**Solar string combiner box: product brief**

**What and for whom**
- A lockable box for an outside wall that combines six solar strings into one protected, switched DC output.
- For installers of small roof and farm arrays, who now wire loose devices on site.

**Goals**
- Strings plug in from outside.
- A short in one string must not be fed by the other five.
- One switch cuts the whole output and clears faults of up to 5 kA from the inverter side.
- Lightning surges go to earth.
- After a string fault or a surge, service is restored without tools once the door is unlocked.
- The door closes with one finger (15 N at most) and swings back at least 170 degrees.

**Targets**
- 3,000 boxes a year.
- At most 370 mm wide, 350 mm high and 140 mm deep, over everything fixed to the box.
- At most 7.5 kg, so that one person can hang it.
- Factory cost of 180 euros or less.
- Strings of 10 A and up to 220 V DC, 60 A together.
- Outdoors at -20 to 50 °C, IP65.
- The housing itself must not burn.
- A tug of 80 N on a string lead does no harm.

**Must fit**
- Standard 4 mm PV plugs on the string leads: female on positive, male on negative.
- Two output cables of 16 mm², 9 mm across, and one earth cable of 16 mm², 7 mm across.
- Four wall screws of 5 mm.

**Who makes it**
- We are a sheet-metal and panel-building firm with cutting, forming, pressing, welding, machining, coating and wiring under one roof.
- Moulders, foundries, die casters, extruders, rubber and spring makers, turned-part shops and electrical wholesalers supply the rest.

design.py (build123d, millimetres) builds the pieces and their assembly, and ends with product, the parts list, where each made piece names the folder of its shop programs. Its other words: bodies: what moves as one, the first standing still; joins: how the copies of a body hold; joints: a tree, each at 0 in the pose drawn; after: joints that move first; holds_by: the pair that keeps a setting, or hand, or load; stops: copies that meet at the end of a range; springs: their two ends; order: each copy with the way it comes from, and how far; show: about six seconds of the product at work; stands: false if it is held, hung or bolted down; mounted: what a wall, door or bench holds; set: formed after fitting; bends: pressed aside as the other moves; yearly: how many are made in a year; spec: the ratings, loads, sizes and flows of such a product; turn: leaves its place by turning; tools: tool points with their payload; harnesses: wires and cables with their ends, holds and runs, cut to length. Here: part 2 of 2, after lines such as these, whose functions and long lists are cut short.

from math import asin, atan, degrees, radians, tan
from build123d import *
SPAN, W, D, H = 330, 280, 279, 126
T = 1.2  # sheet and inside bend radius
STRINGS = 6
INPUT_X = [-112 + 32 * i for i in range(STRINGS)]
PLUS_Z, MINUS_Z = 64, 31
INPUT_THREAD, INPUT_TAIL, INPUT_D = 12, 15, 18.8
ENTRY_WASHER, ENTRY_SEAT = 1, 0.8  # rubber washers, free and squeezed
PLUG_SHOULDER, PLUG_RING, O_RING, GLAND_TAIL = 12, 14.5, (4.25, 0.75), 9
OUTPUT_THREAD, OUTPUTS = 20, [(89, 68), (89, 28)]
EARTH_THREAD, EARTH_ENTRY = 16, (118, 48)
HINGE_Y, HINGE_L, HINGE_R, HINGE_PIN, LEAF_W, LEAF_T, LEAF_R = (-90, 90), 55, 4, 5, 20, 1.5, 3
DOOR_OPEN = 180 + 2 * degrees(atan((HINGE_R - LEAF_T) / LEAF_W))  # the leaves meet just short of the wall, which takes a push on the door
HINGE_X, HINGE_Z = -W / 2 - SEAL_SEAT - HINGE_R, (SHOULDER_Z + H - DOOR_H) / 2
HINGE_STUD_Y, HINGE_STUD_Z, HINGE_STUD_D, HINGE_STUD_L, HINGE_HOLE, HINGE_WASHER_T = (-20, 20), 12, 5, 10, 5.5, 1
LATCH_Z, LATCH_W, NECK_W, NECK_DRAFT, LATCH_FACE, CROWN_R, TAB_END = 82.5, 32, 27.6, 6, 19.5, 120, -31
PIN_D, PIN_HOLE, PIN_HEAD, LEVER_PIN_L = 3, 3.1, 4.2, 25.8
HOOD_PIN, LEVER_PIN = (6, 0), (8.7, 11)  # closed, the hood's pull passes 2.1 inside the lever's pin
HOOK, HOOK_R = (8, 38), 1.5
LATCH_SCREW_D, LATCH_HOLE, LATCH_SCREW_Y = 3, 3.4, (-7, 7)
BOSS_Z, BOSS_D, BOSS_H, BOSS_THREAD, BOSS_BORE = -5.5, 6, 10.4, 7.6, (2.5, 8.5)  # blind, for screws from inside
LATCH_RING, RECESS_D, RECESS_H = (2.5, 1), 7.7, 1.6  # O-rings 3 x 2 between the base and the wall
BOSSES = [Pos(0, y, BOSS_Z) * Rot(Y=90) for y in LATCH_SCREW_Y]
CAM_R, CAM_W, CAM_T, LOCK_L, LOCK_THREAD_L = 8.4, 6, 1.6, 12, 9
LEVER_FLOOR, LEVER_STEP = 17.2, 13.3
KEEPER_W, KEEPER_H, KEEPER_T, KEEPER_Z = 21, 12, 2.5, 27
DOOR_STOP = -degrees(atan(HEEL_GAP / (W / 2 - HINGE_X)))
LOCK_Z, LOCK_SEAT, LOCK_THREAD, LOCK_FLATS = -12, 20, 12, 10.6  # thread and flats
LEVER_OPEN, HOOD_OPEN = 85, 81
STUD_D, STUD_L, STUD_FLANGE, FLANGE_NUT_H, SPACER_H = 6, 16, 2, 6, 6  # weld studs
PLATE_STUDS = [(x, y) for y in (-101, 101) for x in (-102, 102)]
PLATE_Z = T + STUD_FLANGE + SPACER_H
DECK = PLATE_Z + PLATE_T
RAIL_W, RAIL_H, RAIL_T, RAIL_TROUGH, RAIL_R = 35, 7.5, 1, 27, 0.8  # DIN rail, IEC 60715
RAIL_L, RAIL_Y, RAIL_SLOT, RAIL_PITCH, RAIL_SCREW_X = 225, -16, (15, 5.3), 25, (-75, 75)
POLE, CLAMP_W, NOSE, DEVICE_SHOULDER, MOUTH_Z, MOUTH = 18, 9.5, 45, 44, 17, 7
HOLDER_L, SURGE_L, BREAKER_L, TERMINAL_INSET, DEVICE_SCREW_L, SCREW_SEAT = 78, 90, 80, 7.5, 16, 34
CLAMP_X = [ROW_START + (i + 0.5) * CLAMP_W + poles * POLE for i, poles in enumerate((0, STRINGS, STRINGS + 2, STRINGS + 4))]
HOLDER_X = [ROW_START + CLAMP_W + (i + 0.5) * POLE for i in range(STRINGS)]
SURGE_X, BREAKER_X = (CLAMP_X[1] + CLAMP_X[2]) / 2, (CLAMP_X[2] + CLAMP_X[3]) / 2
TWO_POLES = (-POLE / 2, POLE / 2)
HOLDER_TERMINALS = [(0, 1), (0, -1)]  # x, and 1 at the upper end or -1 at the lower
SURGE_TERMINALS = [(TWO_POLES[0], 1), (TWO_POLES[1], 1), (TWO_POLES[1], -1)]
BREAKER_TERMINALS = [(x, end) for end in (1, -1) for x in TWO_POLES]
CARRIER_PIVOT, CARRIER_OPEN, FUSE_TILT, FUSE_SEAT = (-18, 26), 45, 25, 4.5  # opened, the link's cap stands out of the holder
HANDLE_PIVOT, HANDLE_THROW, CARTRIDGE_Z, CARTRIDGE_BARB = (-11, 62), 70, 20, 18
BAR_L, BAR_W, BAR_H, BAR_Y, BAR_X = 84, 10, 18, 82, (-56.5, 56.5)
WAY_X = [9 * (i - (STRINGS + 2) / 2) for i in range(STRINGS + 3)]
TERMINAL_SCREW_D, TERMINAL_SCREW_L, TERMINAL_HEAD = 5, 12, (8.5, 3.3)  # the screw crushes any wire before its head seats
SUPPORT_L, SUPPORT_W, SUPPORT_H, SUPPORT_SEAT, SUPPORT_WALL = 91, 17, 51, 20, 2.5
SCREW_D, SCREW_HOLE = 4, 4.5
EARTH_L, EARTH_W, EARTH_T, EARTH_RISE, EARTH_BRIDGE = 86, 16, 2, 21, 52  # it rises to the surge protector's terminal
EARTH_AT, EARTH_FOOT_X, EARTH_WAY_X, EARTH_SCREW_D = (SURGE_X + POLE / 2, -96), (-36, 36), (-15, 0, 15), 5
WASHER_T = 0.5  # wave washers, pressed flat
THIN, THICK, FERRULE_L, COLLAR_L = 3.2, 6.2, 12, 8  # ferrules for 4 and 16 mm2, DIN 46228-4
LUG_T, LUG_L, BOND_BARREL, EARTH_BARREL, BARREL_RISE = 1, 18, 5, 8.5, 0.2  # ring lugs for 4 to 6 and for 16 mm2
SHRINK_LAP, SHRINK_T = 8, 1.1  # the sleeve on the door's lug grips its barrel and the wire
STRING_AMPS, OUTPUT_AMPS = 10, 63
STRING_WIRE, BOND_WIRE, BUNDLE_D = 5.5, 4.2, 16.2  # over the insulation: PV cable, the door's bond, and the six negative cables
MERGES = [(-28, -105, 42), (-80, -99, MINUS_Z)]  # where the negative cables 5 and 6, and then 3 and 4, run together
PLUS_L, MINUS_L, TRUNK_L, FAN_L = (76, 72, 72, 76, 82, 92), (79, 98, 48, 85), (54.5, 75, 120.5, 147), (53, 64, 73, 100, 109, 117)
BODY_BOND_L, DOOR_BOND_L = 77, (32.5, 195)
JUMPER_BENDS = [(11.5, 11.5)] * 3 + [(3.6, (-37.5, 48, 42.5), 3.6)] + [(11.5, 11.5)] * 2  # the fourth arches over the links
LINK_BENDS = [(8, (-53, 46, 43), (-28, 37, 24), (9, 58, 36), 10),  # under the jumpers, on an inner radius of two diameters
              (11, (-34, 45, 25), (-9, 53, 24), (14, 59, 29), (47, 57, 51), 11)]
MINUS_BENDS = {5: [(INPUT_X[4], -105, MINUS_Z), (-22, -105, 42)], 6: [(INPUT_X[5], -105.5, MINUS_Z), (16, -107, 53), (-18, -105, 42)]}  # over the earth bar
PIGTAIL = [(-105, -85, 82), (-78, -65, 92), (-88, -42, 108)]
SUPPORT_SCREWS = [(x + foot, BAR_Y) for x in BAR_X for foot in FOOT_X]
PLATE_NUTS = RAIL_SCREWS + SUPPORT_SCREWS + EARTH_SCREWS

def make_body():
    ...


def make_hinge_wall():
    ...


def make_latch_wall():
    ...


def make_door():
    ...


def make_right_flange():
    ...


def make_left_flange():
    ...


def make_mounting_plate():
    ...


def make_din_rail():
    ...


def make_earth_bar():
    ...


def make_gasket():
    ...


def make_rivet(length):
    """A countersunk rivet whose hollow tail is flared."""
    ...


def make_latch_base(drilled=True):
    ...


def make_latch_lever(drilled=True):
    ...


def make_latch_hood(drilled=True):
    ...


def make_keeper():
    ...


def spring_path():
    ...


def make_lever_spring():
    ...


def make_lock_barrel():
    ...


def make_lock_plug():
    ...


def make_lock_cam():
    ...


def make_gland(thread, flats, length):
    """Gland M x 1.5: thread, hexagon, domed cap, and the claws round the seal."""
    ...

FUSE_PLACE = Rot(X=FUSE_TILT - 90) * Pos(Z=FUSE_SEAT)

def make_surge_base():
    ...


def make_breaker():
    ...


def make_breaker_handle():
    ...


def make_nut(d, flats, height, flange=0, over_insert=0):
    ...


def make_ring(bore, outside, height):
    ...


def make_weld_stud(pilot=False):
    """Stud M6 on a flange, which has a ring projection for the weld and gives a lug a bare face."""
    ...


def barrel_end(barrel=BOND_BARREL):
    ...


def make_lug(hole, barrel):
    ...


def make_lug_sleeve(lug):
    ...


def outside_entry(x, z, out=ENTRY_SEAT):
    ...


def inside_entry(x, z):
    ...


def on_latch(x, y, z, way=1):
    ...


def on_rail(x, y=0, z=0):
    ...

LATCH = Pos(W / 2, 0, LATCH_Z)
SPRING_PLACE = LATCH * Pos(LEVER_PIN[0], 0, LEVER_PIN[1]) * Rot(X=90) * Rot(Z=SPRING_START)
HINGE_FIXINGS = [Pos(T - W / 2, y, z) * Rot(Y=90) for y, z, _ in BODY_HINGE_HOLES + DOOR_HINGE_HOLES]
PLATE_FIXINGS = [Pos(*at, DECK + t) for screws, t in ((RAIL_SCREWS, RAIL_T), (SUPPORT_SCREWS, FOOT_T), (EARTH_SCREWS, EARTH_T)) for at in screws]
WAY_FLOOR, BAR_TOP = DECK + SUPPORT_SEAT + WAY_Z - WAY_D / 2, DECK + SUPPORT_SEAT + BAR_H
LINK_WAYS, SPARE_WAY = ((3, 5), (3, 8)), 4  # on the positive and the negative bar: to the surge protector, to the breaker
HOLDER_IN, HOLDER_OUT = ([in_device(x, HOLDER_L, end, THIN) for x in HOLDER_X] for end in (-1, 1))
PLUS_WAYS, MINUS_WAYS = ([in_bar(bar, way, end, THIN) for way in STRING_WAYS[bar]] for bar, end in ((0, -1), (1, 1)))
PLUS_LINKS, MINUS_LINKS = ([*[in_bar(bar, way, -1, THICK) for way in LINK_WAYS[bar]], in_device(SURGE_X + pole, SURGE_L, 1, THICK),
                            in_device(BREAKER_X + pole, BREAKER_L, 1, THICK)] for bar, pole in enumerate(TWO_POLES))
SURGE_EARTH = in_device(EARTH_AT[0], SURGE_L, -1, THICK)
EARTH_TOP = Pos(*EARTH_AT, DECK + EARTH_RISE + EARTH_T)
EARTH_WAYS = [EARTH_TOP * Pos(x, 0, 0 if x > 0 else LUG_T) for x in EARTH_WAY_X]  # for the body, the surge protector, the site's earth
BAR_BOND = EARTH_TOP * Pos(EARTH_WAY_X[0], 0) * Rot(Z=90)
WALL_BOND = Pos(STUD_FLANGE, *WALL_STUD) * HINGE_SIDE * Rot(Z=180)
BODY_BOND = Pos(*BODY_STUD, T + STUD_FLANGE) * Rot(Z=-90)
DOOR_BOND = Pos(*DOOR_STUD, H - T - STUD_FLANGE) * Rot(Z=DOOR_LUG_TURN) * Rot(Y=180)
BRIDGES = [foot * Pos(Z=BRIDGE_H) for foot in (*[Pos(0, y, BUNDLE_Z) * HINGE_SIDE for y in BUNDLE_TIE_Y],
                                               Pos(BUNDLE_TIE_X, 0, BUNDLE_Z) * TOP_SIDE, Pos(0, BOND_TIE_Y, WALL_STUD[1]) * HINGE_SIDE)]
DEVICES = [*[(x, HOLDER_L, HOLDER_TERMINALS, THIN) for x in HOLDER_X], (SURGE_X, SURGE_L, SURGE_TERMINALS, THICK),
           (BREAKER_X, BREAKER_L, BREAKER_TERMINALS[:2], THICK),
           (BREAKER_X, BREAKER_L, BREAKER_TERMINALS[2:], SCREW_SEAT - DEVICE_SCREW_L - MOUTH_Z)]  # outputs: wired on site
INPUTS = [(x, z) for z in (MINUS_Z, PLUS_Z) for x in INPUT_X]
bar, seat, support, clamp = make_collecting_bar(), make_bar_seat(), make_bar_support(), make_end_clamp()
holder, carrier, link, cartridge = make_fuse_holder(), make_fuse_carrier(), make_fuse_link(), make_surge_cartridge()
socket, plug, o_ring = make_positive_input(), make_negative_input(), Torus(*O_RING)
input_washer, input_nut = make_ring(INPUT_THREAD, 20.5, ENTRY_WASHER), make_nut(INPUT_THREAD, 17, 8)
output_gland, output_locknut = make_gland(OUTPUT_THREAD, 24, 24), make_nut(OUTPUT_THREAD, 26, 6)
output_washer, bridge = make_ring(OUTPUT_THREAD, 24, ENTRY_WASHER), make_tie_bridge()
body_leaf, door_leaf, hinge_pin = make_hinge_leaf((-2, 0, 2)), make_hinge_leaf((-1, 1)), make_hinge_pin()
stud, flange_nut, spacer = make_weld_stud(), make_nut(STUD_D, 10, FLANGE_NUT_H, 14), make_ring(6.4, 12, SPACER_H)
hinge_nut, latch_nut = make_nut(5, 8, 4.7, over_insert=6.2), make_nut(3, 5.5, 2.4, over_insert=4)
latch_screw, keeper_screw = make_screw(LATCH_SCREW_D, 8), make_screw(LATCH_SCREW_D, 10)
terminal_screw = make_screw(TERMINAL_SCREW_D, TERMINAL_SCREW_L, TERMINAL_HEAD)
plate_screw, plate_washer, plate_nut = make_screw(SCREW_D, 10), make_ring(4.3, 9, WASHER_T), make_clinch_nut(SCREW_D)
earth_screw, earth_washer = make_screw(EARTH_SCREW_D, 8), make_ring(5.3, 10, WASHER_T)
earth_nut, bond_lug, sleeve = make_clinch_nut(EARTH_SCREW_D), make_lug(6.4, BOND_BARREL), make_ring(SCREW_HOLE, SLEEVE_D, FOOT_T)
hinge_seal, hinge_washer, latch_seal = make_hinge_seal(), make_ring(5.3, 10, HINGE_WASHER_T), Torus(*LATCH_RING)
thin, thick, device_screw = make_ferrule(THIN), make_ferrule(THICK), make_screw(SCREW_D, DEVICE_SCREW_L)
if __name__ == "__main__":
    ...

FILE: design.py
    assembly = Compound(children=[
        Pos() * make_body(),  # Body-1
        Pos(-W / 2, 0) * Rot(Z=-90) * make_hinge_wall(),  # Hinge wall-1
        Pos(W / 2, 0) * Rot(Z=90) * make_latch_wall(),  # Latch wall-1
        Pos(-W / 2, 0) * make_left_flange(),  # Left flange-1
        Pos(W / 2, 0) * make_right_flange(),  # Right flange-1
        Pos(Z=H) * make_door(),  # Door-1
        Pos(Z=H - T) * Rot(X=180) * make_gasket(),  # Gasket-1
        *[Pos(HINGE_X, y, HINGE_Z) * body_leaf for y in HINGE_Y],  # Body leaf
        *[Pos(HINGE_X, y, HINGE_Z) * Rot(X=180) * door_leaf for y in HINGE_Y],  # Door leaf
        *[Pos(HINGE_X, y, HINGE_Z) * Rot(X=90 if y > 0 else -90) * Pos(Z=-HINGE_L / 2) * hinge_pin for y in HINGE_Y],  # Hinge pin
        *[Pos(-W / 2, y, HINGE_Z + side * HINGE_STUD_Z) * Rot(Y=-90) * hinge_seal for side in (-1, 1) for y in HINGE_Y],  # Hinge seal
        *[place * hinge_washer for place in HINGE_FIXINGS],  # Hinge washer
        *[place * Pos(Z=HINGE_WASHER_T) * hinge_nut for place in HINGE_FIXINGS],  # Hinge nut
        LATCH * make_latch_base(),  # Latch base-1
        LATCH * make_latch_lever(),  # Latch lever-1
        LATCH * make_latch_hood(),  # Latch hood-1
        LATCH * make_keeper(),  # Keeper-1
        SPRING_PLACE * make_lever_spring(),  # Lever spring-1
        LATCH * Pos(LEVER_PIN[0], 0, LEVER_PIN[1]) * make_rivet(LEVER_PIN_L),  # Lever pin-1
        LATCH * Pos(HOOD_PIN[0], 0, HOOD_PIN[1]) * make_rivet(LATCH_W),  # Hood pin-1
        on_latch(LOCK_SEAT, 0, LOCK_Z) * make_lock_barrel(),  # Lock barrel-1
        on_latch(LOCK_SEAT, 0, LOCK_Z) * make_lock_plug(),  # Lock plug-1
        on_latch(LOCK_SEAT - LOCK_L - 2, 0, LOCK_Z) * make_lock_cam(),  # Lock cam-1
        on_latch(LEVER_FLOOR, 0, LOCK_Z, -1) * make_nut(LOCK_THREAD, 14, 3),  # Lock nut-1
        *[on_latch(-T, y, BOSS_Z, -1) * latch_screw for y in LATCH_SCREW_Y],  # Latch screw
        *[on_latch(KEEPER_T, y, KEEPER_Z) * keeper_screw for y in LATCH_SCREW_Y],  # Keeper screw
        *[LATCH * boss * Pos(Z=RECESS_H / 2) * latch_seal for boss in BOSSES],  # Latch seal
        *[on_latch(-T, y, KEEPER_Z, -1) * latch_nut for y in LATCH_SCREW_Y],  # Latch nut
        *[outside_entry(x, PLUS_Z) * socket for x in INPUT_X],  # Positive input
        *[outside_entry(x, MINUS_Z) * plug for x in INPUT_X],  # Negative input
        *[outside_entry(x, MINUS_Z, ENTRY_SEAT + PLUG_RING) * o_ring for x in INPUT_X],  # O-ring
        *[outside_entry(*at, 0) * input_washer for at in INPUTS],  # Input washer
        *[inside_entry(*at) * input_nut for at in INPUTS],  # Input nut
        *[outside_entry(*at) * Rot(Z=30) * output_gland for at in OUTPUTS],  # Output gland
        *[outside_entry(*at, 0) * output_washer for at in OUTPUTS],  # Output gland washer
        *[inside_entry(*at) * output_locknut for at in OUTPUTS],  # Output locknut
        outside_entry(*EARTH_ENTRY) * make_gland(EARTH_THREAD, 19, 21),  # Earth gland-1
        outside_entry(*EARTH_ENTRY, 0) * make_ring(EARTH_THREAD, 20, ENTRY_WASHER),  # Earth gland washer-1
        inside_entry(*EARTH_ENTRY) * make_nut(EARTH_THREAD, 22, 5),  # Earth locknut-1
        *[Pos(*at, T + STUD_FLANGE) * stud for at in PLATE_STUDS],  # Plate stud
        *[place * stud for place in (WALL_BOND, BODY_BOND)],  # Earth stud
        DOOR_BOND * make_weld_stud(pilot=True),  # Door earth stud-1
        *[place * bond_lug for place in (WALL_BOND, DOOR_BOND, BODY_BOND)],  # Bond lug
        DOOR_BOND * make_lug_sleeve(bond_lug),  # Lug sleeve-1
        *[place * Rot(X=180) * bridge for place in BRIDGES],  # Tie bridge
        *[Pos(*at, T + STUD_FLANGE) * spacer for at in PLATE_STUDS],  # Plate spacer
        *[Pos(*at, DECK) * flange_nut for at in PLATE_STUDS],  # Flange nut
        *[place * Pos(Z=LUG_T) * flange_nut for place in (WALL_BOND, DOOR_BOND, BODY_BOND)],  # Flange nut
        Pos(Z=PLATE_Z) * make_mounting_plate(),  # Mounting plate-1
        Pos(0, RAIL_Y, DECK) * make_din_rail(),  # DIN rail-1
        *[Pos(x, BAR_Y, DECK) * support for x in BAR_X],  # Bar support
        *[Pos(x, BAR_Y, DECK) * seat for x in BAR_X],  # Bar seat
        *[Pos(*at, DECK) * sleeve for at in SUPPORT_SCREWS],  # Foot sleeve
        *[Pos(x, BAR_Y, DECK + SUPPORT_SEAT) * bar for x in BAR_X],  # Collecting bar
        EARTH_TOP * Rot(X=180) * make_earth_bar(),  # Earth bar-1
        *[Pos(*at, PLATE_Z) * Rot(X=180) * plate_nut for at in PLATE_NUTS],  # Plate nut
        *[place * plate_washer for place in PLATE_FIXINGS],  # Plate washer
        *[place * Pos(Z=WASHER_T) * plate_screw for place in PLATE_FIXINGS],  # Plate screw
        *[Pos(x + dx, BAR_Y, BAR_TOP if way == SPARE_WAY else WAY_FLOOR + (THICK if way in links else THIN) + TERMINAL_SCREW_L) * terminal_screw
          for x, links in zip(BAR_X, LINK_WAYS) for way, dx in enumerate(WAY_X)],  # Terminal screw
        EARTH_TOP * make_lug(5.3, EARTH_BARREL),  # Earth lug-1
        BAR_BOND * make_lug(5.3, BOND_BARREL),  # Bar lug-1
        *[EARTH_TOP * Pos(x, 0, -EARTH_T) * Rot(X=180) * earth_nut for x in EARTH_WAY_X],  # Earth nut
        *[place * earth_washer for place in EARTH_WAYS],  # Earth washer
        *[place * Pos(Z=WASHER_T) * earth_screw for place in EARTH_WAYS],  # Earth screw
        *[on_rail(x) * clamp for x in CLAMP_X],  # End clamp
        *[on_rail(x) * holder for x in HOLDER_X],  # Fuse holder
        *[on_rail(x, *CARRIER_PIVOT) * carrier for x in HOLDER_X],  # Fuse carrier
        *[on_rail(x, *CARRIER_PIVOT) * FUSE_PLACE * link for x in HOLDER_X],  # Fuse link
        on_rail(SURGE_X) * make_surge_base(),  # Surge base-1
        *[on_rail(SURGE_X + x, 0, CARTRIDGE_Z) * cartridge for x in TWO_POLES],  # Surge cartridge
        on_rail(BREAKER_X) * make_breaker(),  # Breaker-1
        on_rail(BREAKER_X, *HANDLE_PIVOT) * Rot(X=HANDLE_THROW / 2) * make_breaker_handle(),  # Breaker handle-1
        *[place * thin for place in PLUS_WAYS + HOLDER_OUT + HOLDER_IN],  # Red ferrule
        *[place * thin for place in MINUS_WAYS],  # Black ferrule
        *[place * thick for place in PLUS_LINKS],  # Red link ferrule
        *[place * thick for place in MINUS_LINKS],  # Black link ferrule
        SURGE_EARTH * thick,  # Earth ferrule-1
        *[on_rail(x + dx, end * (length / 2 - TERMINAL_INSET), MOUTH_Z + d + DEVICE_SCREW_L) * device_screw
          for x, length, terminals, d in DEVICES for dx, end in terminals],  # Device screw
    ])


# ---------- Product

PX, NX, PY, NY, PZ, NZ = (1, 0, 0), (-1, 0, 0), (0, 1, 0), (0, -1, 0), (0, 0, 1), (0, 0, -1)
EACH = range(1, STRINGS + 1)


def copies(name, first, last):
    return [f"{name}-{n}" for n in range(first, last + 1)]


def put(names, way, travel):
    return {"put": [names] if isinstance(names, str) else names, "from": way, "travel": travel}


def inside(names, aside):
    """In through the opening, and onto an entry's thread."""
    return {"put": names, "path": [[0, 30, 0], [aside, 0, 0], [0, 0, H]]}


def clip(name):
    """Hung on the rail's upper lip and swung down until the catch snaps in."""
    return {"put": [name], "turn": {"at": on_rail(0, RAIL_W / 2).position, "axis": NX, "angle": 10}, "path": [[0, 3, 0], [0, 0, 80]]}


def terminal_block(n, bar_ends, device_ends):
    """The bar with its screws, and then its seat, go into the support from below."""
    ways = len(WAY_X)
    return [{"group": f"block {n}", "steps": [
        {"put": [f"Collecting bar-{n}"]}, put(copies("Terminal screw", (n - 1) * ways + 1, n * ways), PZ, 20),
        put(f"Bar support-{n}", PZ, 60), put(f"Bar seat-{n}", NZ, 30), put(bar_ends, NY, 15)]}, put([f"@block {n}", *device_ends], PY, 30)]


def device_screws(end):
    ends = [at for _, _, terminals, _ in DEVICES for _, at in terminals]
    return [f"Device screw-{n}" for n, at in enumerate(ends, 1) if at == end]


def lift_lever(angle, door=0):
    """The lever turns while the hood stays over the keeper."""
    reach, pin = Vector(HOOK) - HOOD_PIN, (Vector(HOOD_PIN) - LEVER_PIN).rotate(Axis.Z, angle) + LEVER_PIN
    lean = asin((pin.X - HOOK[0]) / reach.length) + asin(reach.X / reach.length)
    return {"move": {"lever": angle, "hood": angle - degrees(lean), "door": door}, "seconds": 0.2, "steady": True}


def made(folder, material, finish):
    return {"folder": folder, "material": material, "finish": finish}


def unit(name, material, finish, grams, *threads):
    return {"bought": name, "material": material, "finish": finish, "grams": grams, "threads": list(threads)}


def thread(d, pitch, length):
    """A nut's thread up from z = 0, or with a negative length a shank's."""
    return {"male": length < 0, "d": d, "pitch": pitch, "from": [0, 0, 0], "to": [0, 0, length]}


def terminal_threads(length, terminals):
    return [{"male": False, "d": SCREW_D, "pitch": 0.7, "from": [x, y, MOUTH_Z + MOUTH], "to": [x, y, SCREW_SEAT]}
            for x, end in terminals for y in [end * (length / 2 - TERMINAL_INSET)]]


def ferrule(copy, terminal, place):
    return {"on": terminal, "drawn": copy, "by": "ferrule", "at": (place * Pos(Z=COLLAR_L)).position, "out": Plane(place).z_dir, "after": copy}


def lug(copy, terminal, place, stud=STUD_D, barrel=BOND_BARREL):
    return {"on": terminal, "drawn": copy, "by": f"ring M{stud}", "at": (place * barrel_end(barrel)).position,
            "out": Plane(place).y_dir, "row": Plane(place).z_dir, "after": copy}


def connector(copy, x, z):
    """The crimped contact latches in the panel connector, and the cable leaves by its tail."""
    return {"on": copy, "drawn": copy, "by": "MC4", "at": (outside_entry(x, z) * Pos(Z=-INPUT_TAIL)).position, "out": PY,
            "keyed": "male on red cable, female on black"}


def tie(n, d):
    """A heat-stabilised tie, 105 C."""
    return {"tie": f"Tie bridge-{n}", "at": (BRIDGES[n - 1] * Pos(Z=d / 2)).position, "along": Plane(BRIDGES[n - 1]).y_dir}


def pv_cable(net, start, end, colour):
    return {"kind": f"1x4 H1Z2Z2-K solar cable {colour}", "d": STRING_WIRE, "from": start, "to": end, "cores": [[net, "1", "1", colour, STRING_AMPS]]}


def formed(ends, start, end, bends):
    first, last = (ends[name]["at"] + ends[name]["out"] * lead for name, lead in ((start, bends[0]), (end, bends[-1])))
    return {"via": [start, first, *bends[1:-1], last, end], "dressed": True}


def positive_strings():
    ends = {}
    for n, x, place in zip(EACH, INPUT_X, HOLDER_IN):
        ends[f"input{n}"] = connector(f"Positive input-{n}", x, PLUS_Z)
        ends[f"fuse{n}"] = ferrule(f"Red ferrule-{2 * STRINGS + n}", f"Fuse holder-{n}", place)
    return {"name": "Positive strings", "after": "Positive input-1", "ends": ends,
            "runs": [[f"input{n}", length, f"fuse{n}"] for n, length in zip(EACH, PLUS_L)],
            "cables": [pv_cable(f"PV{n}+", f"input{n}", f"fuse{n}", "red") for n in EACH]}


def negative_strings():
    """The cables join in pairs, run round the hinge side as one bundle, and fan out into the back of their bar."""
    ends = {}
    for n, x, place in zip(EACH, INPUT_X, MINUS_WAYS):
        ends[f"input{n}"] = connector(f"Negative input-{n}", x, MINUS_Z)
        ends[f"bar{n}"] = ferrule(f"Black ferrule-{n}", "Collecting bar-2", place)
    return {"name": "Negative strings", "after": "Negative input-1", "ends": ends,
            "holds": {**{f"merge{n}": {"at": at, "along": NX} for n, at in enumerate(MERGES, 1)},
                      **{f"tie{n}": {**tie(n, BUNDLE_D), "after": "Black ferrule-1"} for n in (1, 2, 3)}},
            "runs": [*[[f"input{n}", length, hold] for n, length, hold in zip(EACH, MINUS_L, ("tie1", "tie1", "merge2", "merge2"))],
                     *[{"via": [f"input{n}", *bends, "merge1"], "dressed": True} for n, bends in MINUS_BENDS.items()],
                     {"via": ["merge1", TRUNK_L[0], "merge2", TRUNK_L[1], "tie1", TRUNK_L[2], "tie2", TRUNK_L[3], "tie3"], "cover": "ties"},
                     *[["tie3", length, f"bar{n}"] for n, length in zip(EACH, FAN_L)]],
            "cables": [pv_cable("DC-", f"input{n}", f"bar{n}", "black") for n in EACH]}


def jumpers():
    ends = {}
    for n, holder, way in zip(EACH, HOLDER_OUT, PLUS_WAYS):
        ends[f"fuse{n}"] = ferrule(f"Red ferrule-{STRINGS + n}", f"Fuse holder-{n}", holder)
        ends[f"bar{n}"] = ferrule(f"Red ferrule-{n}", "Collecting bar-1", way)
    return {"name": "Jumpers", "after": "@block 1", "ends": ends,
            "runs": [formed(ends, f"fuse{n}", f"bar{n}", bends) for n, bends in zip(EACH, JUMPER_BENDS)],
            "cables": [pv_cable("DC+", f"fuse{n}", f"bar{n}", "red") for n in EACH]}


def links(name, bar, net, colour, places, bends):
    """From a bar to its pole of the surge protector and of the breaker."""
    terminals = {"bar1": f"Collecting bar-{bar}", "bar2": f"Collecting bar-{bar}", "surge": "Surge base-1", "breaker": "Breaker-1"}
    ends = {end: ferrule(f"{colour.title()} link ferrule-{i + 1}", on, places[i]) for i, (end, on) in enumerate(terminals.items())}
    wire = f"16 mm2 XLPE flex 600 V {colour}"
    return {"name": name, "after": f"@block {bar}", "ends": ends,
            "runs": [formed(ends, "bar1", "surge", bends[0]), formed(ends, "bar2", "breaker", bends[1])],
            "wires": [[net, "bar1.1", "surge.1", wire, 0], [net, "bar2.1", "breaker.1", wire, OUTPUT_AMPS]]}


def earth_lead(name, mm2, ends, run, **more):
    start, end = ends
    return {"name": name, "after": ends[start]["drawn"], "ends": ends, "runs": [run], **more,
            "wires": [["PE", f"{start}.1", f"{end}.1", f"{mm2} mm2 XLPE flex 600 V green-yellow"]]}


def door_bond():
    """Tied to the hinge wall and sleeved at its lug, which is bolted to the door when that is hung and open."""
    hung = {"after": "Hinge pin-2"}
    ends = {"wall": lug("Bond lug-1", "Earth stud-1", WALL_BOND), "door": {**lug("Bond lug-2", "Door earth stud-1", DOOR_BOND), **hung}}
    sleeve = {"by": "Lug sleeve-1", "at": (DOOR_BOND * barrel_end() * Pos(Z=SHRINK_LAP / 2)).position, "along": Plane(DOOR_BOND).y_dir, **hung}
    return earth_lead("Door bond", 4, ends, ["wall", DOOR_BOND_L[0], "tie", DOOR_BOND_L[1], *PIGTAIL, "sleeve", SHRINK_LAP / 2, "door"],
                      holds={"tie": tie(4, BOND_WIRE), "sleeve": sleeve})


PAINT, BLACK, CASE, RED = "#dcdce0 paint", "black paint", "#d9d9d6 plastic", "#d0242c plastic"
YELLOW_ZINC = "#cdbb6a zinc steel"
HINGE = "butt hinge 55 x 40 with M5 studs and a headed, knurled drive-in pin"
LOCK = "cam lock M12 with two keys"  # the keys are left out
FEMALE = "PV panel connector, female, 1000 V 30 A"
HOLDER = "DIN fuse holder 10x38 1000 V DC 32 A"
SURGE = "DIN surge protector type 2, 2 poles, 500 V DC 20/40 kA"
BREAKER = "DIN circuit breaker 2 poles 500 V DC 63 A 6 kA"
HINGE_BRIDGES = [f"Tie bridge-{n}" for n in (1, 2, 4)]
STUD_THREAD = {**thread(STUD_D, 1, STUD_L), "male": True}
LEAF_STUDS = [{"male": True, "d": HINGE_STUD_D, "pitch": 0.8, "from": [HINGE_R, y, -HINGE_STUD_Z],
               "to": [HINGE_R + HINGE_STUD_L, y, -HINGE_STUD_Z]} for y in HINGE_STUD_Y]

product = {
    "name": "Six-string PV combiner box",
    "yearly": 3000,
    "pieces": {
        "Body": made("body", "steel DC01", PAINT),
        "Hinge wall": made("hinge_wall", "steel DC01", PAINT),
        "Latch wall": made("latch_wall", "steel DC01", PAINT),
        "Left flange": made("left_flange", "steel DC01", PAINT),
        "Right flange": made("right_flange", "steel DC01", PAINT),
        "Door": made("door", "steel DC01", PAINT),
        "Tie bridge": made("tie_bridge", "steel DC01", PAINT),
        "Gasket": made("gasket", "foam", "black rubber"),
        "Mounting plate": made("mounting_plate", "galvanised steel DX51D", "zinc steel"),
        "Hinge seal": made("hinge_seal", "rubber EPDM", "black rubber"),
        "Collecting bar": made("collecting_bar", "brass C360", "brass"),
        "Bar support": made("bar_support", "PC V0", "#c9cad8 plastic"),
        "Bar seat": made("bar_seat", "GPO-3 laminate", "#c9cad8 plastic"),
        "Earth bar": made("earth_bar", "brass C260", "nickel"),
        "Latch base": made("latch_base", "zinc", BLACK),
        "Latch lever": made("latch_lever", "zinc", BLACK),
        "Latch hood": made("latch_hood", "zinc", BLACK),
        "Keeper": made("keeper", "zinc", BLACK),
        "Lever spring": made("lever_spring", "stainless spring steel 301", "stainless steel"),
        "Lever pin": {**unit("semi-tubular countersunk rivet 3 x 26", "stainless steel 304", "stainless steel", 1.4), "set": True},
        "Hood pin": {**unit("semi-tubular countersunk rivet 3 x 32", "stainless steel 304", "stainless steel", 1.8), "set": True},
        "DIN rail": unit("slotted DIN rail 35 x 7.5, IEC 60715, cut to length", "steel", YELLOW_ZINC, 75),
        "Lock barrel": unit(LOCK, "zinc", "#1c3566 paint", 8, thread(LOCK_THREAD, 1, -LOCK_THREAD_L)),
        "Lock plug": unit(LOCK, "brass", "#1c3566 paint", 5),
        "Lock cam": unit(LOCK, "steel", "zinc steel", 1.6),
        "Lock nut": unit("lock nut M12x1", "brass", "nickel", 1.3, thread(LOCK_THREAD, 1, 3)),
        "Body leaf": unit(HINGE, "steel", BLACK, 21, *LEAF_STUDS),
        "Door leaf": unit(HINGE, "steel", BLACK, 19, *LEAF_STUDS),
        "Hinge pin": unit(HINGE, "stainless steel", "stainless steel", 8),
        "Hinge nut": {"bought": "ISO7040 M5"},
        "Hinge washer": {"bought": "ISO7089 M5"},
        "Latch seal": {"bought": "ORING 3x2", "material": "rubber EPDM"},
        "Latch screw": {"bought": "ISO7045 M3x8", "finish": "stainless steel"},
        "Keeper screw": {"bought": "ISO7045 M3x10", "finish": "stainless steel"},
        "Latch nut": {"bought": "ISO10511 M3", "finish": "stainless steel"},
        "Positive input": unit("PV panel connector, male, 1000 V 30 A", "PPE", "black plastic", 9, thread(INPUT_THREAD, 1.5, -INPUT_TAIL)),
        "Negative input": unit(FEMALE, "PPE", "black plastic", 8, thread(INPUT_THREAD, 1.5, -INPUT_TAIL)),
        "O-ring": unit(FEMALE, "silicone", RED, 0.05),
        "Input washer": unit("sealing washer 12 x 20.5 x 1", "silicone", "#b4b6bf plastic", 0.3),
        "Input nut": unit("nylon locknut M12x1.5", "PA6", "black plastic", 1.3, thread(INPUT_THREAD, 1.5, 8)),
        "Output gland": unit("cable gland M20x1.5 IP68 with seal for 6 to 12 mm", "PA6", "black plastic", 11, thread(OUTPUT_THREAD, 1.5, -GLAND_TAIL)),
        "Output gland washer": unit("sealing washer 20 x 24 x 1", "rubber EPDM", "black rubber", 0.2),
        "Output locknut": unit("nylon locknut M20x1.5", "PA6", "black plastic", 2, thread(OUTPUT_THREAD, 1.5, 6)),
        "Earth gland": unit("cable gland M16x1.5 IP68 with seal for 4 to 8 mm", "PA6", "black plastic", 7, thread(EARTH_THREAD, 1.5, -GLAND_TAIL)),
        "Earth gland washer": unit("sealing washer 16 x 20 x 1", "rubber EPDM", "black rubber", 0.15),
        "Earth locknut": unit("nylon locknut M16x1.5", "PA6", "black plastic", 1.3, thread(EARTH_THREAD, 1.5, 5)),
        "Plate stud": unit("flanged weld stud M6", "steel", "steel", 6, STUD_THREAD),

        "Earth stud": unit("flanged earthing weld stud M6", "stainless steel 304", "stainless steel", 6, STUD_THREAD),
        "Door earth stud": unit("flanged earthing weld stud M6 with pilot", "stainless steel 304", "stainless steel", 7, STUD_THREAD),
        "Plate spacer": unit("spacer 6.4 x 12 x 6", "steel", "zinc steel", 3.8),
        "Foot sleeve": unit("compression limiter 4.5 x 6 x 4", "steel", "zinc steel", 0.4),
        "Flange nut": unit("serrated flange nut DIN 6923 M6", "steel", "zinc steel", 3, thread(STUD_D, 1, FLANGE_NUT_H)),
        "Plate screw": {"bought": "ISO7045 M4x10"},
        "Plate washer": {"bought": "DIN137 M4"},
        "Plate nut": {"bought": "CLINCH M4"},
        "Terminal screw": unit("cheese head screw ISO 7048 M5x12", "steel", YELLOW_ZINC, 3, thread(TERMINAL_SCREW_D, 0.8, -TERMINAL_SCREW_L)),
        "Device screw": {"bought": "ISO7045 M4x16"},  # the devices' own captive clamp screws, without their cages
        "Earth screw": {"bought": "ISO7045 M5x8", "finish": YELLOW_ZINC},
        "Earth washer": {"bought": "DIN137 M5"},
        "Earth nut": {"bought": "CLINCH M5"},
        "Bar lug": unit("ring terminal M5 4-6 mm2", "copper", "tin", 2),
        "Earth lug": unit("ring terminal M5 16 mm2", "copper", "tin", 4),
        "Bond lug": unit("ring terminal M6 4-6 mm2", "copper", "tin", 2),
        "Lug sleeve": unit("adhesive-lined heat-shrink sleeve 9/3, 16 long", "polyolefin", "#0aa0a8 plastic", 0.2),
        "End clamp": unit("DIN rail end clamp with screw", "PA6", "black plastic", 9),
        "Fuse holder": unit(HOLDER, "PA6 V0", CASE, 45, *terminal_threads(HOLDER_L, HOLDER_TERMINALS)),
        "Fuse carrier": unit(HOLDER, "PA6 V0", CASE, 8),
        "Fuse link": unit("fuse 10x38 gPV 15 A 1000 V DC", "ceramic", "white ceramic", 8),
        "Surge base": unit(SURGE, "PA6 V0", "#c6c8cb plastic", 100, *terminal_threads(SURGE_L, SURGE_TERMINALS)),
        "Surge cartridge": unit(SURGE, "PA6 V0", "#c6c8cb plastic", 50),
        "Breaker": unit(BREAKER, "PA6 V0", CASE, 220, *terminal_threads(BREAKER_L, BREAKER_TERMINALS)),
        "Breaker handle": unit(BREAKER, "PA6 V0", RED, 5),
        # A ferrule is tinned, and only its collar coloured
        "Red ferrule": unit("crimp terminal, ferrule 4 mm2", "copper", RED, 0.4),
        "Black ferrule": unit("crimp terminal, ferrule 4 mm2, black", "copper", "black plastic", 0.4),
        "Red link ferrule": unit("crimp terminal, ferrule 16 mm2", "copper", RED, 1),
        "Black link ferrule": unit("crimp terminal, ferrule 16 mm2, black", "copper", "black plastic", 1),
        "Earth ferrule": unit("crimp terminal, ferrule 16 mm2, yellow", "copper", "yellow plastic", 1),
    },
    "bodies": {
        "box": ["Body-1"],
        "door": ["Door-1", "Gasket-1", "Keeper-1", "Door earth stud-1", "Bond lug-2", "Lug sleeve-1", "Flange nut-6", *copies("Door leaf", 1, 2),
                 *copies("Hinge seal", 3, 4), *copies("Hinge washer", 5, 8), *copies("Hinge nut", 5, 8),
                 *copies("Keeper screw", 1, 2), *copies("Latch nut", 1, 2)],
        "lever": ["Latch lever-1", "Lever pin-1", "Lock barrel-1", "Lock nut-1"],
        "hood": ["Latch hood-1", "Hood pin-1"],
        "lock": ["Lock plug-1", "Lock cam-1"],
        "breaker": ["Breaker handle-1"],
        **{f"fuse {n}": [f"Fuse carrier-{n}", f"Fuse link-{n}"] for n in EACH},
    },
    "joins": [
        ["Hinge wall-1", "Body-1", "weld"], ["Latch wall-1", "Body-1", "weld"],  # continuous TIG corner seams
        ["Left flange-1", "Hinge wall-1", "weld"], ["Right flange-1", "Latch wall-1", "weld"],  # spot welds
        *[[bridge, "Hinge wall-1", "weld"] for bridge in HINGE_BRIDGES], ["Tie bridge-3", "Body-1", "weld"],  # a spot weld on each foot
        # Studs are projection-welded before the coat: on unpierced sheet in the body, and in a closed ring round the door stud's pilot
        ["Earth stud-1", "Hinge wall-1", "weld"], ["Earth stud-2", "Body-1", "weld"],
        *[[stud, "Body-1", "weld"] for stud in copies("Plate stud", 1, 4)], ["Door earth stud-1", "Door-1", "weld"],
        *[[nut, "Mounting plate-1", "press"] for nut in copies("Plate nut", 1, 8)],
        *[[nut, "Earth bar-1", "press"] for nut in copies("Earth nut", 1, 3)],
        ["Gasket-1", "Door-1", "glue"], ["Lug sleeve-1", "Bond lug-2", "glue"],
        ["Lever pin-1", "Latch lever-1", "stake"], ["Hood pin-1", "Latch hood-1", "stake"],
        *[[f"Hinge pin-{n}", f"Body leaf-{n}", "press"] for n in (1, 2)],
        *[[f"Fuse link-{n}", f"Fuse carrier-{n}", "rests"] for n in EACH],  # the holder's spring clips also grip its caps
        *[[cartridge, "Surge base-1", "snap"] for cartridge in copies("Surge cartridge", 1, 2)],
        *[[clamp, "DIN rail-1", "clamp"] for clamp in copies("End clamp", 1, 4)],
        *[[device, "DIN rail-1", "snap"] for device in [*copies("Fuse holder", 1, 6), "Surge base-1", "Breaker-1"]],
    ],
    "joints": [
        # The key turns, the lever lifts with the hood riding on the keeper, the hood folds out, and the door opens. Hooked, lever and
        # hood only move together (lift_lever); their "after" names the pose in which each has its whole range alone
        {"name": "lever", "type": "hinge", "on": "box", "moves": "lever", "at": on_latch(LEVER_PIN[0], 0, LEVER_PIN[1]).position, "axis": NY,
         "range": [0, LEVER_OPEN], "after": {"lock": 90, "hood": HOOD_OPEN}},
        {"name": "lock", "type": "hinge", "on": "lever", "moves": "lock", "at": on_latch(LOCK_SEAT, 0, LOCK_Z).position, "axis": PX,
         "range": [0, 90], "holds_by": ["Lock plug-1", "Lock barrel-1"]},
        {"name": "hood", "type": "hinge", "on": "lever", "moves": "hood", "at": on_latch(HOOD_PIN[0], 0, HOOD_PIN[1]).position, "axis": PY,
         "range": [0, HOOD_OPEN], "after": {"door": 120}, "holds_by": ["Latch hood-1", "Keeper-1"]},
        {"name": "door", "type": "hinge", "on": "box", "moves": "door", "at": [HINGE_X, 0, HINGE_Z], "axis": NY,
         "range": [DOOR_STOP, DOOR_OPEN], "after": {"lock": 90, "lever": LEVER_OPEN, "hood": HOOD_OPEN}, "holds_by": "hand"},
        {"name": "breaker", "type": "hinge", "on": "box", "moves": "breaker", "at": on_rail(BREAKER_X, *HANDLE_PIVOT).position, "axis": NX,
         "range": [0, HANDLE_THROW], "after": {"door": 120}, "holds_by": ["Breaker handle-1", "Breaker-1"]},
        *[{"name": f"fuse {n}", "type": "hinge", "on": "box", "moves": f"fuse {n}", "at": on_rail(x, *CARRIER_PIVOT).position, "axis": PX,
           "range": [0, CARRIER_OPEN], "after": {"door": 120}, "holds_by": [f"Fuse carrier-{n}", f"Fuse holder-{n}"]}
          for n, x in zip(EACH, HOLDER_X)],
    ],
    "stops": [
        {"joint": "lever", "at": 0, "between": ["Latch lever-1", "Latch base-1"]},
        {"joint": "lever", "at": LEVER_OPEN, "between": ["Latch lever-1", "Latch base-1"]},
        {"joint": "hood", "at": HOOD_OPEN, "between": ["Latch hood-1", "Lock barrel-1"]},
        {"joint": "door", "at": DOOR_STOP, "between": ["Keeper-1", "Latch base-1"]},
        {"joint": "door", "at": DOOR_OPEN, "between": ["Door leaf-1", "Body leaf-1"]},
    ],
    "bends": [["Gasket-1", rim] for rim in ("Body-1", "Hinge wall-1", "Latch wall-1")],
    "springs": [{"copy": "Lever spring-1", "from": ["lever", (SPRING_PLACE * Pos(spring_path()[0] @ 0)).position],
                 "to": ["box", (SPRING_PLACE * Pos(spring_path()[2] @ 1)).position]}],
    # The outputs and the site's earth are the installer's: through the glands to the breaker's lower terminals and the earth bar's free screw
    "harnesses": [
        positive_strings(), negative_strings(), jumpers(),
        links("Positive links", 1, "DC+", "red", PLUS_LINKS, LINK_BENDS),
        links("Negative links", 2, "DC-", "black", MINUS_LINKS, [(7, 7)] * 2),
        earth_lead("Surge earth", 16, {"surge": ferrule("Earth ferrule-1", "Surge base-1", SURGE_EARTH),
                                       "bar": lug("Earth lug-1", "Earth bar-1", EARTH_TOP, EARTH_SCREW_D, EARTH_BARREL)},
                   {"via": ["surge", 9, "bar"], "cover": "yellow shrink"}),
        earth_lead("Body bond", 6, {"body": lug("Bond lug-3", "Earth stud-2", BODY_BOND),
                                    "bar": lug("Bar lug-1", "Earth bar-1", BAR_BOND, EARTH_SCREW_D)}, ["body", BODY_BOND_L, (-22, -115, 18), "bar"]),
        door_bond(),
    ],
    "order": [
        {"put": ["Body-1"]},
        put(copies("Plate stud", 1, 4), PZ, 130), put("Earth stud-2", PZ, 30), put("Tie bridge-3", NY, 30),
        {"group": "hinge side", "steps": [{"put": ["Hinge wall-1"]}, put("Left flange-1", NX, 10), put(["Earth stud-1", *HINGE_BRIDGES], PX, 30)]},
        put("@hinge side", NX, 40),
        {"group": "latch side", "steps": [{"put": ["Latch wall-1"]}, put("Right flange-1", PX, 10)]},
        put("@latch side", PX, 40),
        put(copies("Hinge seal", 1, 2), NX, 20), put(copies("Body leaf", 1, 2), NX, 20),
        put(copies("Hinge washer", 1, 4), PX, 60), put(copies("Hinge nut", 1, 4), PX, 60),
        {"group": "latch", "steps": [  # riveted on the bench, and screwed on whole from inside the box
            {"put": ["Latch base-1"]}, put("Lever spring-1", PX, 20),
            {"group": "lever", "steps": [{"put": ["Latch lever-1"]}, put(["Lock barrel-1", "Lock plug-1"], PX, 25),
                                         put("Lock nut-1", NX, 25), put("Lock cam-1", NX, 25)]},
            {"put": ["@lever"], "path": [[0, 0, 2], [30, 0, 0]]}, put("Lever pin-1", NY, 35),
            put("Latch hood-1", PZ, 55), put("Hood pin-1", NY, 40), put(copies("Latch seal", 1, 2), NX, 10)]},
        put("@latch", PX, 30), put(copies("Latch screw", 1, 2), NX, 60),
        # Lugs and connectors come crimped to their leads, which hang out over the rim until the panel is in
        put("Bond lug-1", PX, 25), put("Flange nut-5", PX, 25),
        *[{"put": [name], "path": [[0, 0, 25], [0, 30, 0], [0, 0, H]]} for name in ("Bond lug-3", "Flange nut-7")],
        put(["Earth gland washer-1", *copies("Output gland washer", 1, 2), *copies("Input washer", 1, 12)], NY, 10),
        put(["Earth gland-1", *copies("Output gland", 1, 2)], NY, 20), inside(["Earth locknut-1", *copies("Output locknut", 1, 2)], -15),
        put(copies("Negative input", 1, 6) + copies("O-ring", 1, 6), NY, 25), put(copies("Positive input", 1, 6), NY, 25),
        inside(copies("Input nut", 1, 12), 15),
        {"group": "panel", "steps": [
            {"put": ["Mounting plate-1"]}, put(copies("Plate nut", 1, 8), NZ, 10),
            {"group": "earth bar", "steps": [{"put": ["Earth bar-1"]}, put(copies("Earth nut", 1, 3), NZ, 30)]},
            put("@earth bar", PZ, 20), put("DIN rail-1", PZ, 20),
            *[put([f"{name}-{n}" for n in (1, 2, 7, 8)], PZ, 60) for name in ("Plate washer", "Plate screw")],
            put("End clamp-1", NX, 20),
            *[step for n in EACH for step in (
                {"group": f"holder {n}", "steps": [{"put": [f"Fuse carrier-{n}"]}, put(f"Fuse link-{n}", Plane(FUSE_PLACE).z_dir, 45),
                                                   {**put(f"Fuse holder-{n}", (0, -1, -1), 70),
                                                    "turn": {"at": on_rail(0, *CARRIER_PIVOT).position, "axis": NX, "angle": CARRIER_OPEN}}]},
                clip(f"@holder {n}"))],
            put("End clamp-2", PX, RAIL_L), clip("Surge base-1"), put("Surge cartridge-1", PZ, 50), put("Surge cartridge-2", PZ, 50),
            put("End clamp-3", PX, RAIL_L), {**clip("Breaker-1"), "put": ["Breaker-1", "Breaker handle-1"]}, put("End clamp-4", PX, RAIL_L),
            # The short leads go into the bars first; the supports then slide them into the devices, and are screwed down last
            *terminal_block(1, copies("Red ferrule", 1, 6) + copies("Red link ferrule", 1, 2),
                            copies("Red ferrule", 7, 12) + copies("Red link ferrule", 3, 4)),
            *terminal_block(2, copies("Black link ferrule", 1, 2), copies("Black link ferrule", 3, 4)),
            put(copies("Foot sleeve", 1, 4), PZ, 60), put(copies("Plate washer", 3, 6), PZ, 60), put(copies("Plate screw", 3, 6), PZ, 60),
            put(device_screws(1), PZ, 60)]},
        put(copies("Plate spacer", 1, 4), PZ, 130), put("@panel", PZ, 130), put(copies("Flange nut", 1, 4), PZ, 130),
        {"put": ["Earth ferrule-1", "Earth lug-1"], "path": [[0, -13, 0], [0, 0, H]]}, put("Bar lug-1", PZ, 100),
        put(copies("Earth washer", 1, 3), PZ, 100), put(copies("Earth screw", 1, 3), PZ, 100),
        put(copies("Red ferrule", 13, 18), NY, 15), put(copies("Black ferrule", 1, 6), PY, 15),
        put(device_screws(-1), PZ, 100),
        {"group": "door", "steps": [
            {"put": ["Door-1"]}, put("Door earth stud-1", NZ, 30), put("Gasket-1", NZ, 40),
            put(copies("Hinge seal", 3, 4), NX, 20), put(copies("Door leaf", 1, 2), NX, 20),
            put(copies("Hinge washer", 5, 8), PX, 20), put(copies("Hinge nut", 5, 8), PX, 20),
            put("Keeper-1", PX, 20), put(copies("Keeper screw", 1, 2), PX, 20), put(copies("Latch nut", 1, 2), NX, 20),
            {"group": "door lug", "steps": [{"put": ["Bond lug-2"]}, put("Lug sleeve-1", Plane(DOOR_BOND).y_dir, 20)]},
            put("@door lug", NZ, 30), put("Flange nut-6", NZ, 30)]},
        # The latch is open for the door; the pins slide in by hand with the door ajar, off its gasket, and are tapped home to their heads
        put("@door", PZ, 50), put("Hinge pin-1", NY, 80), put("Hinge pin-2", PY, 80),
    ],
    "show": [
        {"move": {"lock": 90}, "seconds": 0.5},
        lift_lever(14, DOOR_STOP), lift_lever(30), lift_lever(55), lift_lever(LEVER_OPEN),
        {"move": {"hood": HOOD_OPEN}, "seconds": 0.4},
        {"move": {"door": 120}, "seconds": 1.6},
        {"move": {"fuse 6": CARRIER_OPEN}, "seconds": 0.8},
        {"move": {"fuse 6": 0}, "seconds": 0.8},
        {"move": {"breaker": HANDLE_THROW}, "seconds": 0.8},
    ],
    "stands": False,
    "mounted": ["Left flange-1", "Right flange-1"],
    "spec": {
        "size": [SPAN, None, H], "grams": 6000, "volts": 250, "amps": 63, "hz": 0, "ka": 6, "watts_lost": 25, "cooling": "AN",
        "ip": "IP65", "use": "outdoor", "celsius": [-25, 55],
        "mates": [["DIN rail-1", "DIN rail"], ["Fuse holder-1", "DIN foot"], ["Surge base-1", "DIN foot"], ["Breaker-1", "DIN foot"],
                  ["End clamp-1", "DIN foot"], ["Fuse link-1", "fuse 10x38"], ["Positive input-1", "PV male"], ["Negative input-1", "PV female"],
                  ["Output gland-1", "gland M20"], ["Earth gland-1", "gland M16"], ["Body-1", "gland hole M20"], ["Body-1", "gland hole M16"],
                  ["Bond lug-1", "lug M6"], ["Earth stud-1", "stud M6", WALL_BOND.position, PX]],
        "loads": [{"on": "Positive input-3", "newtons": 90, "way": NY}, {"joint": "lever", "newtons": 100}],
        "swap": {"pull": PZ, "grip": "Fuse carrier-1", "release": "fuse 1", "live": False, "tools": False},
    },
}
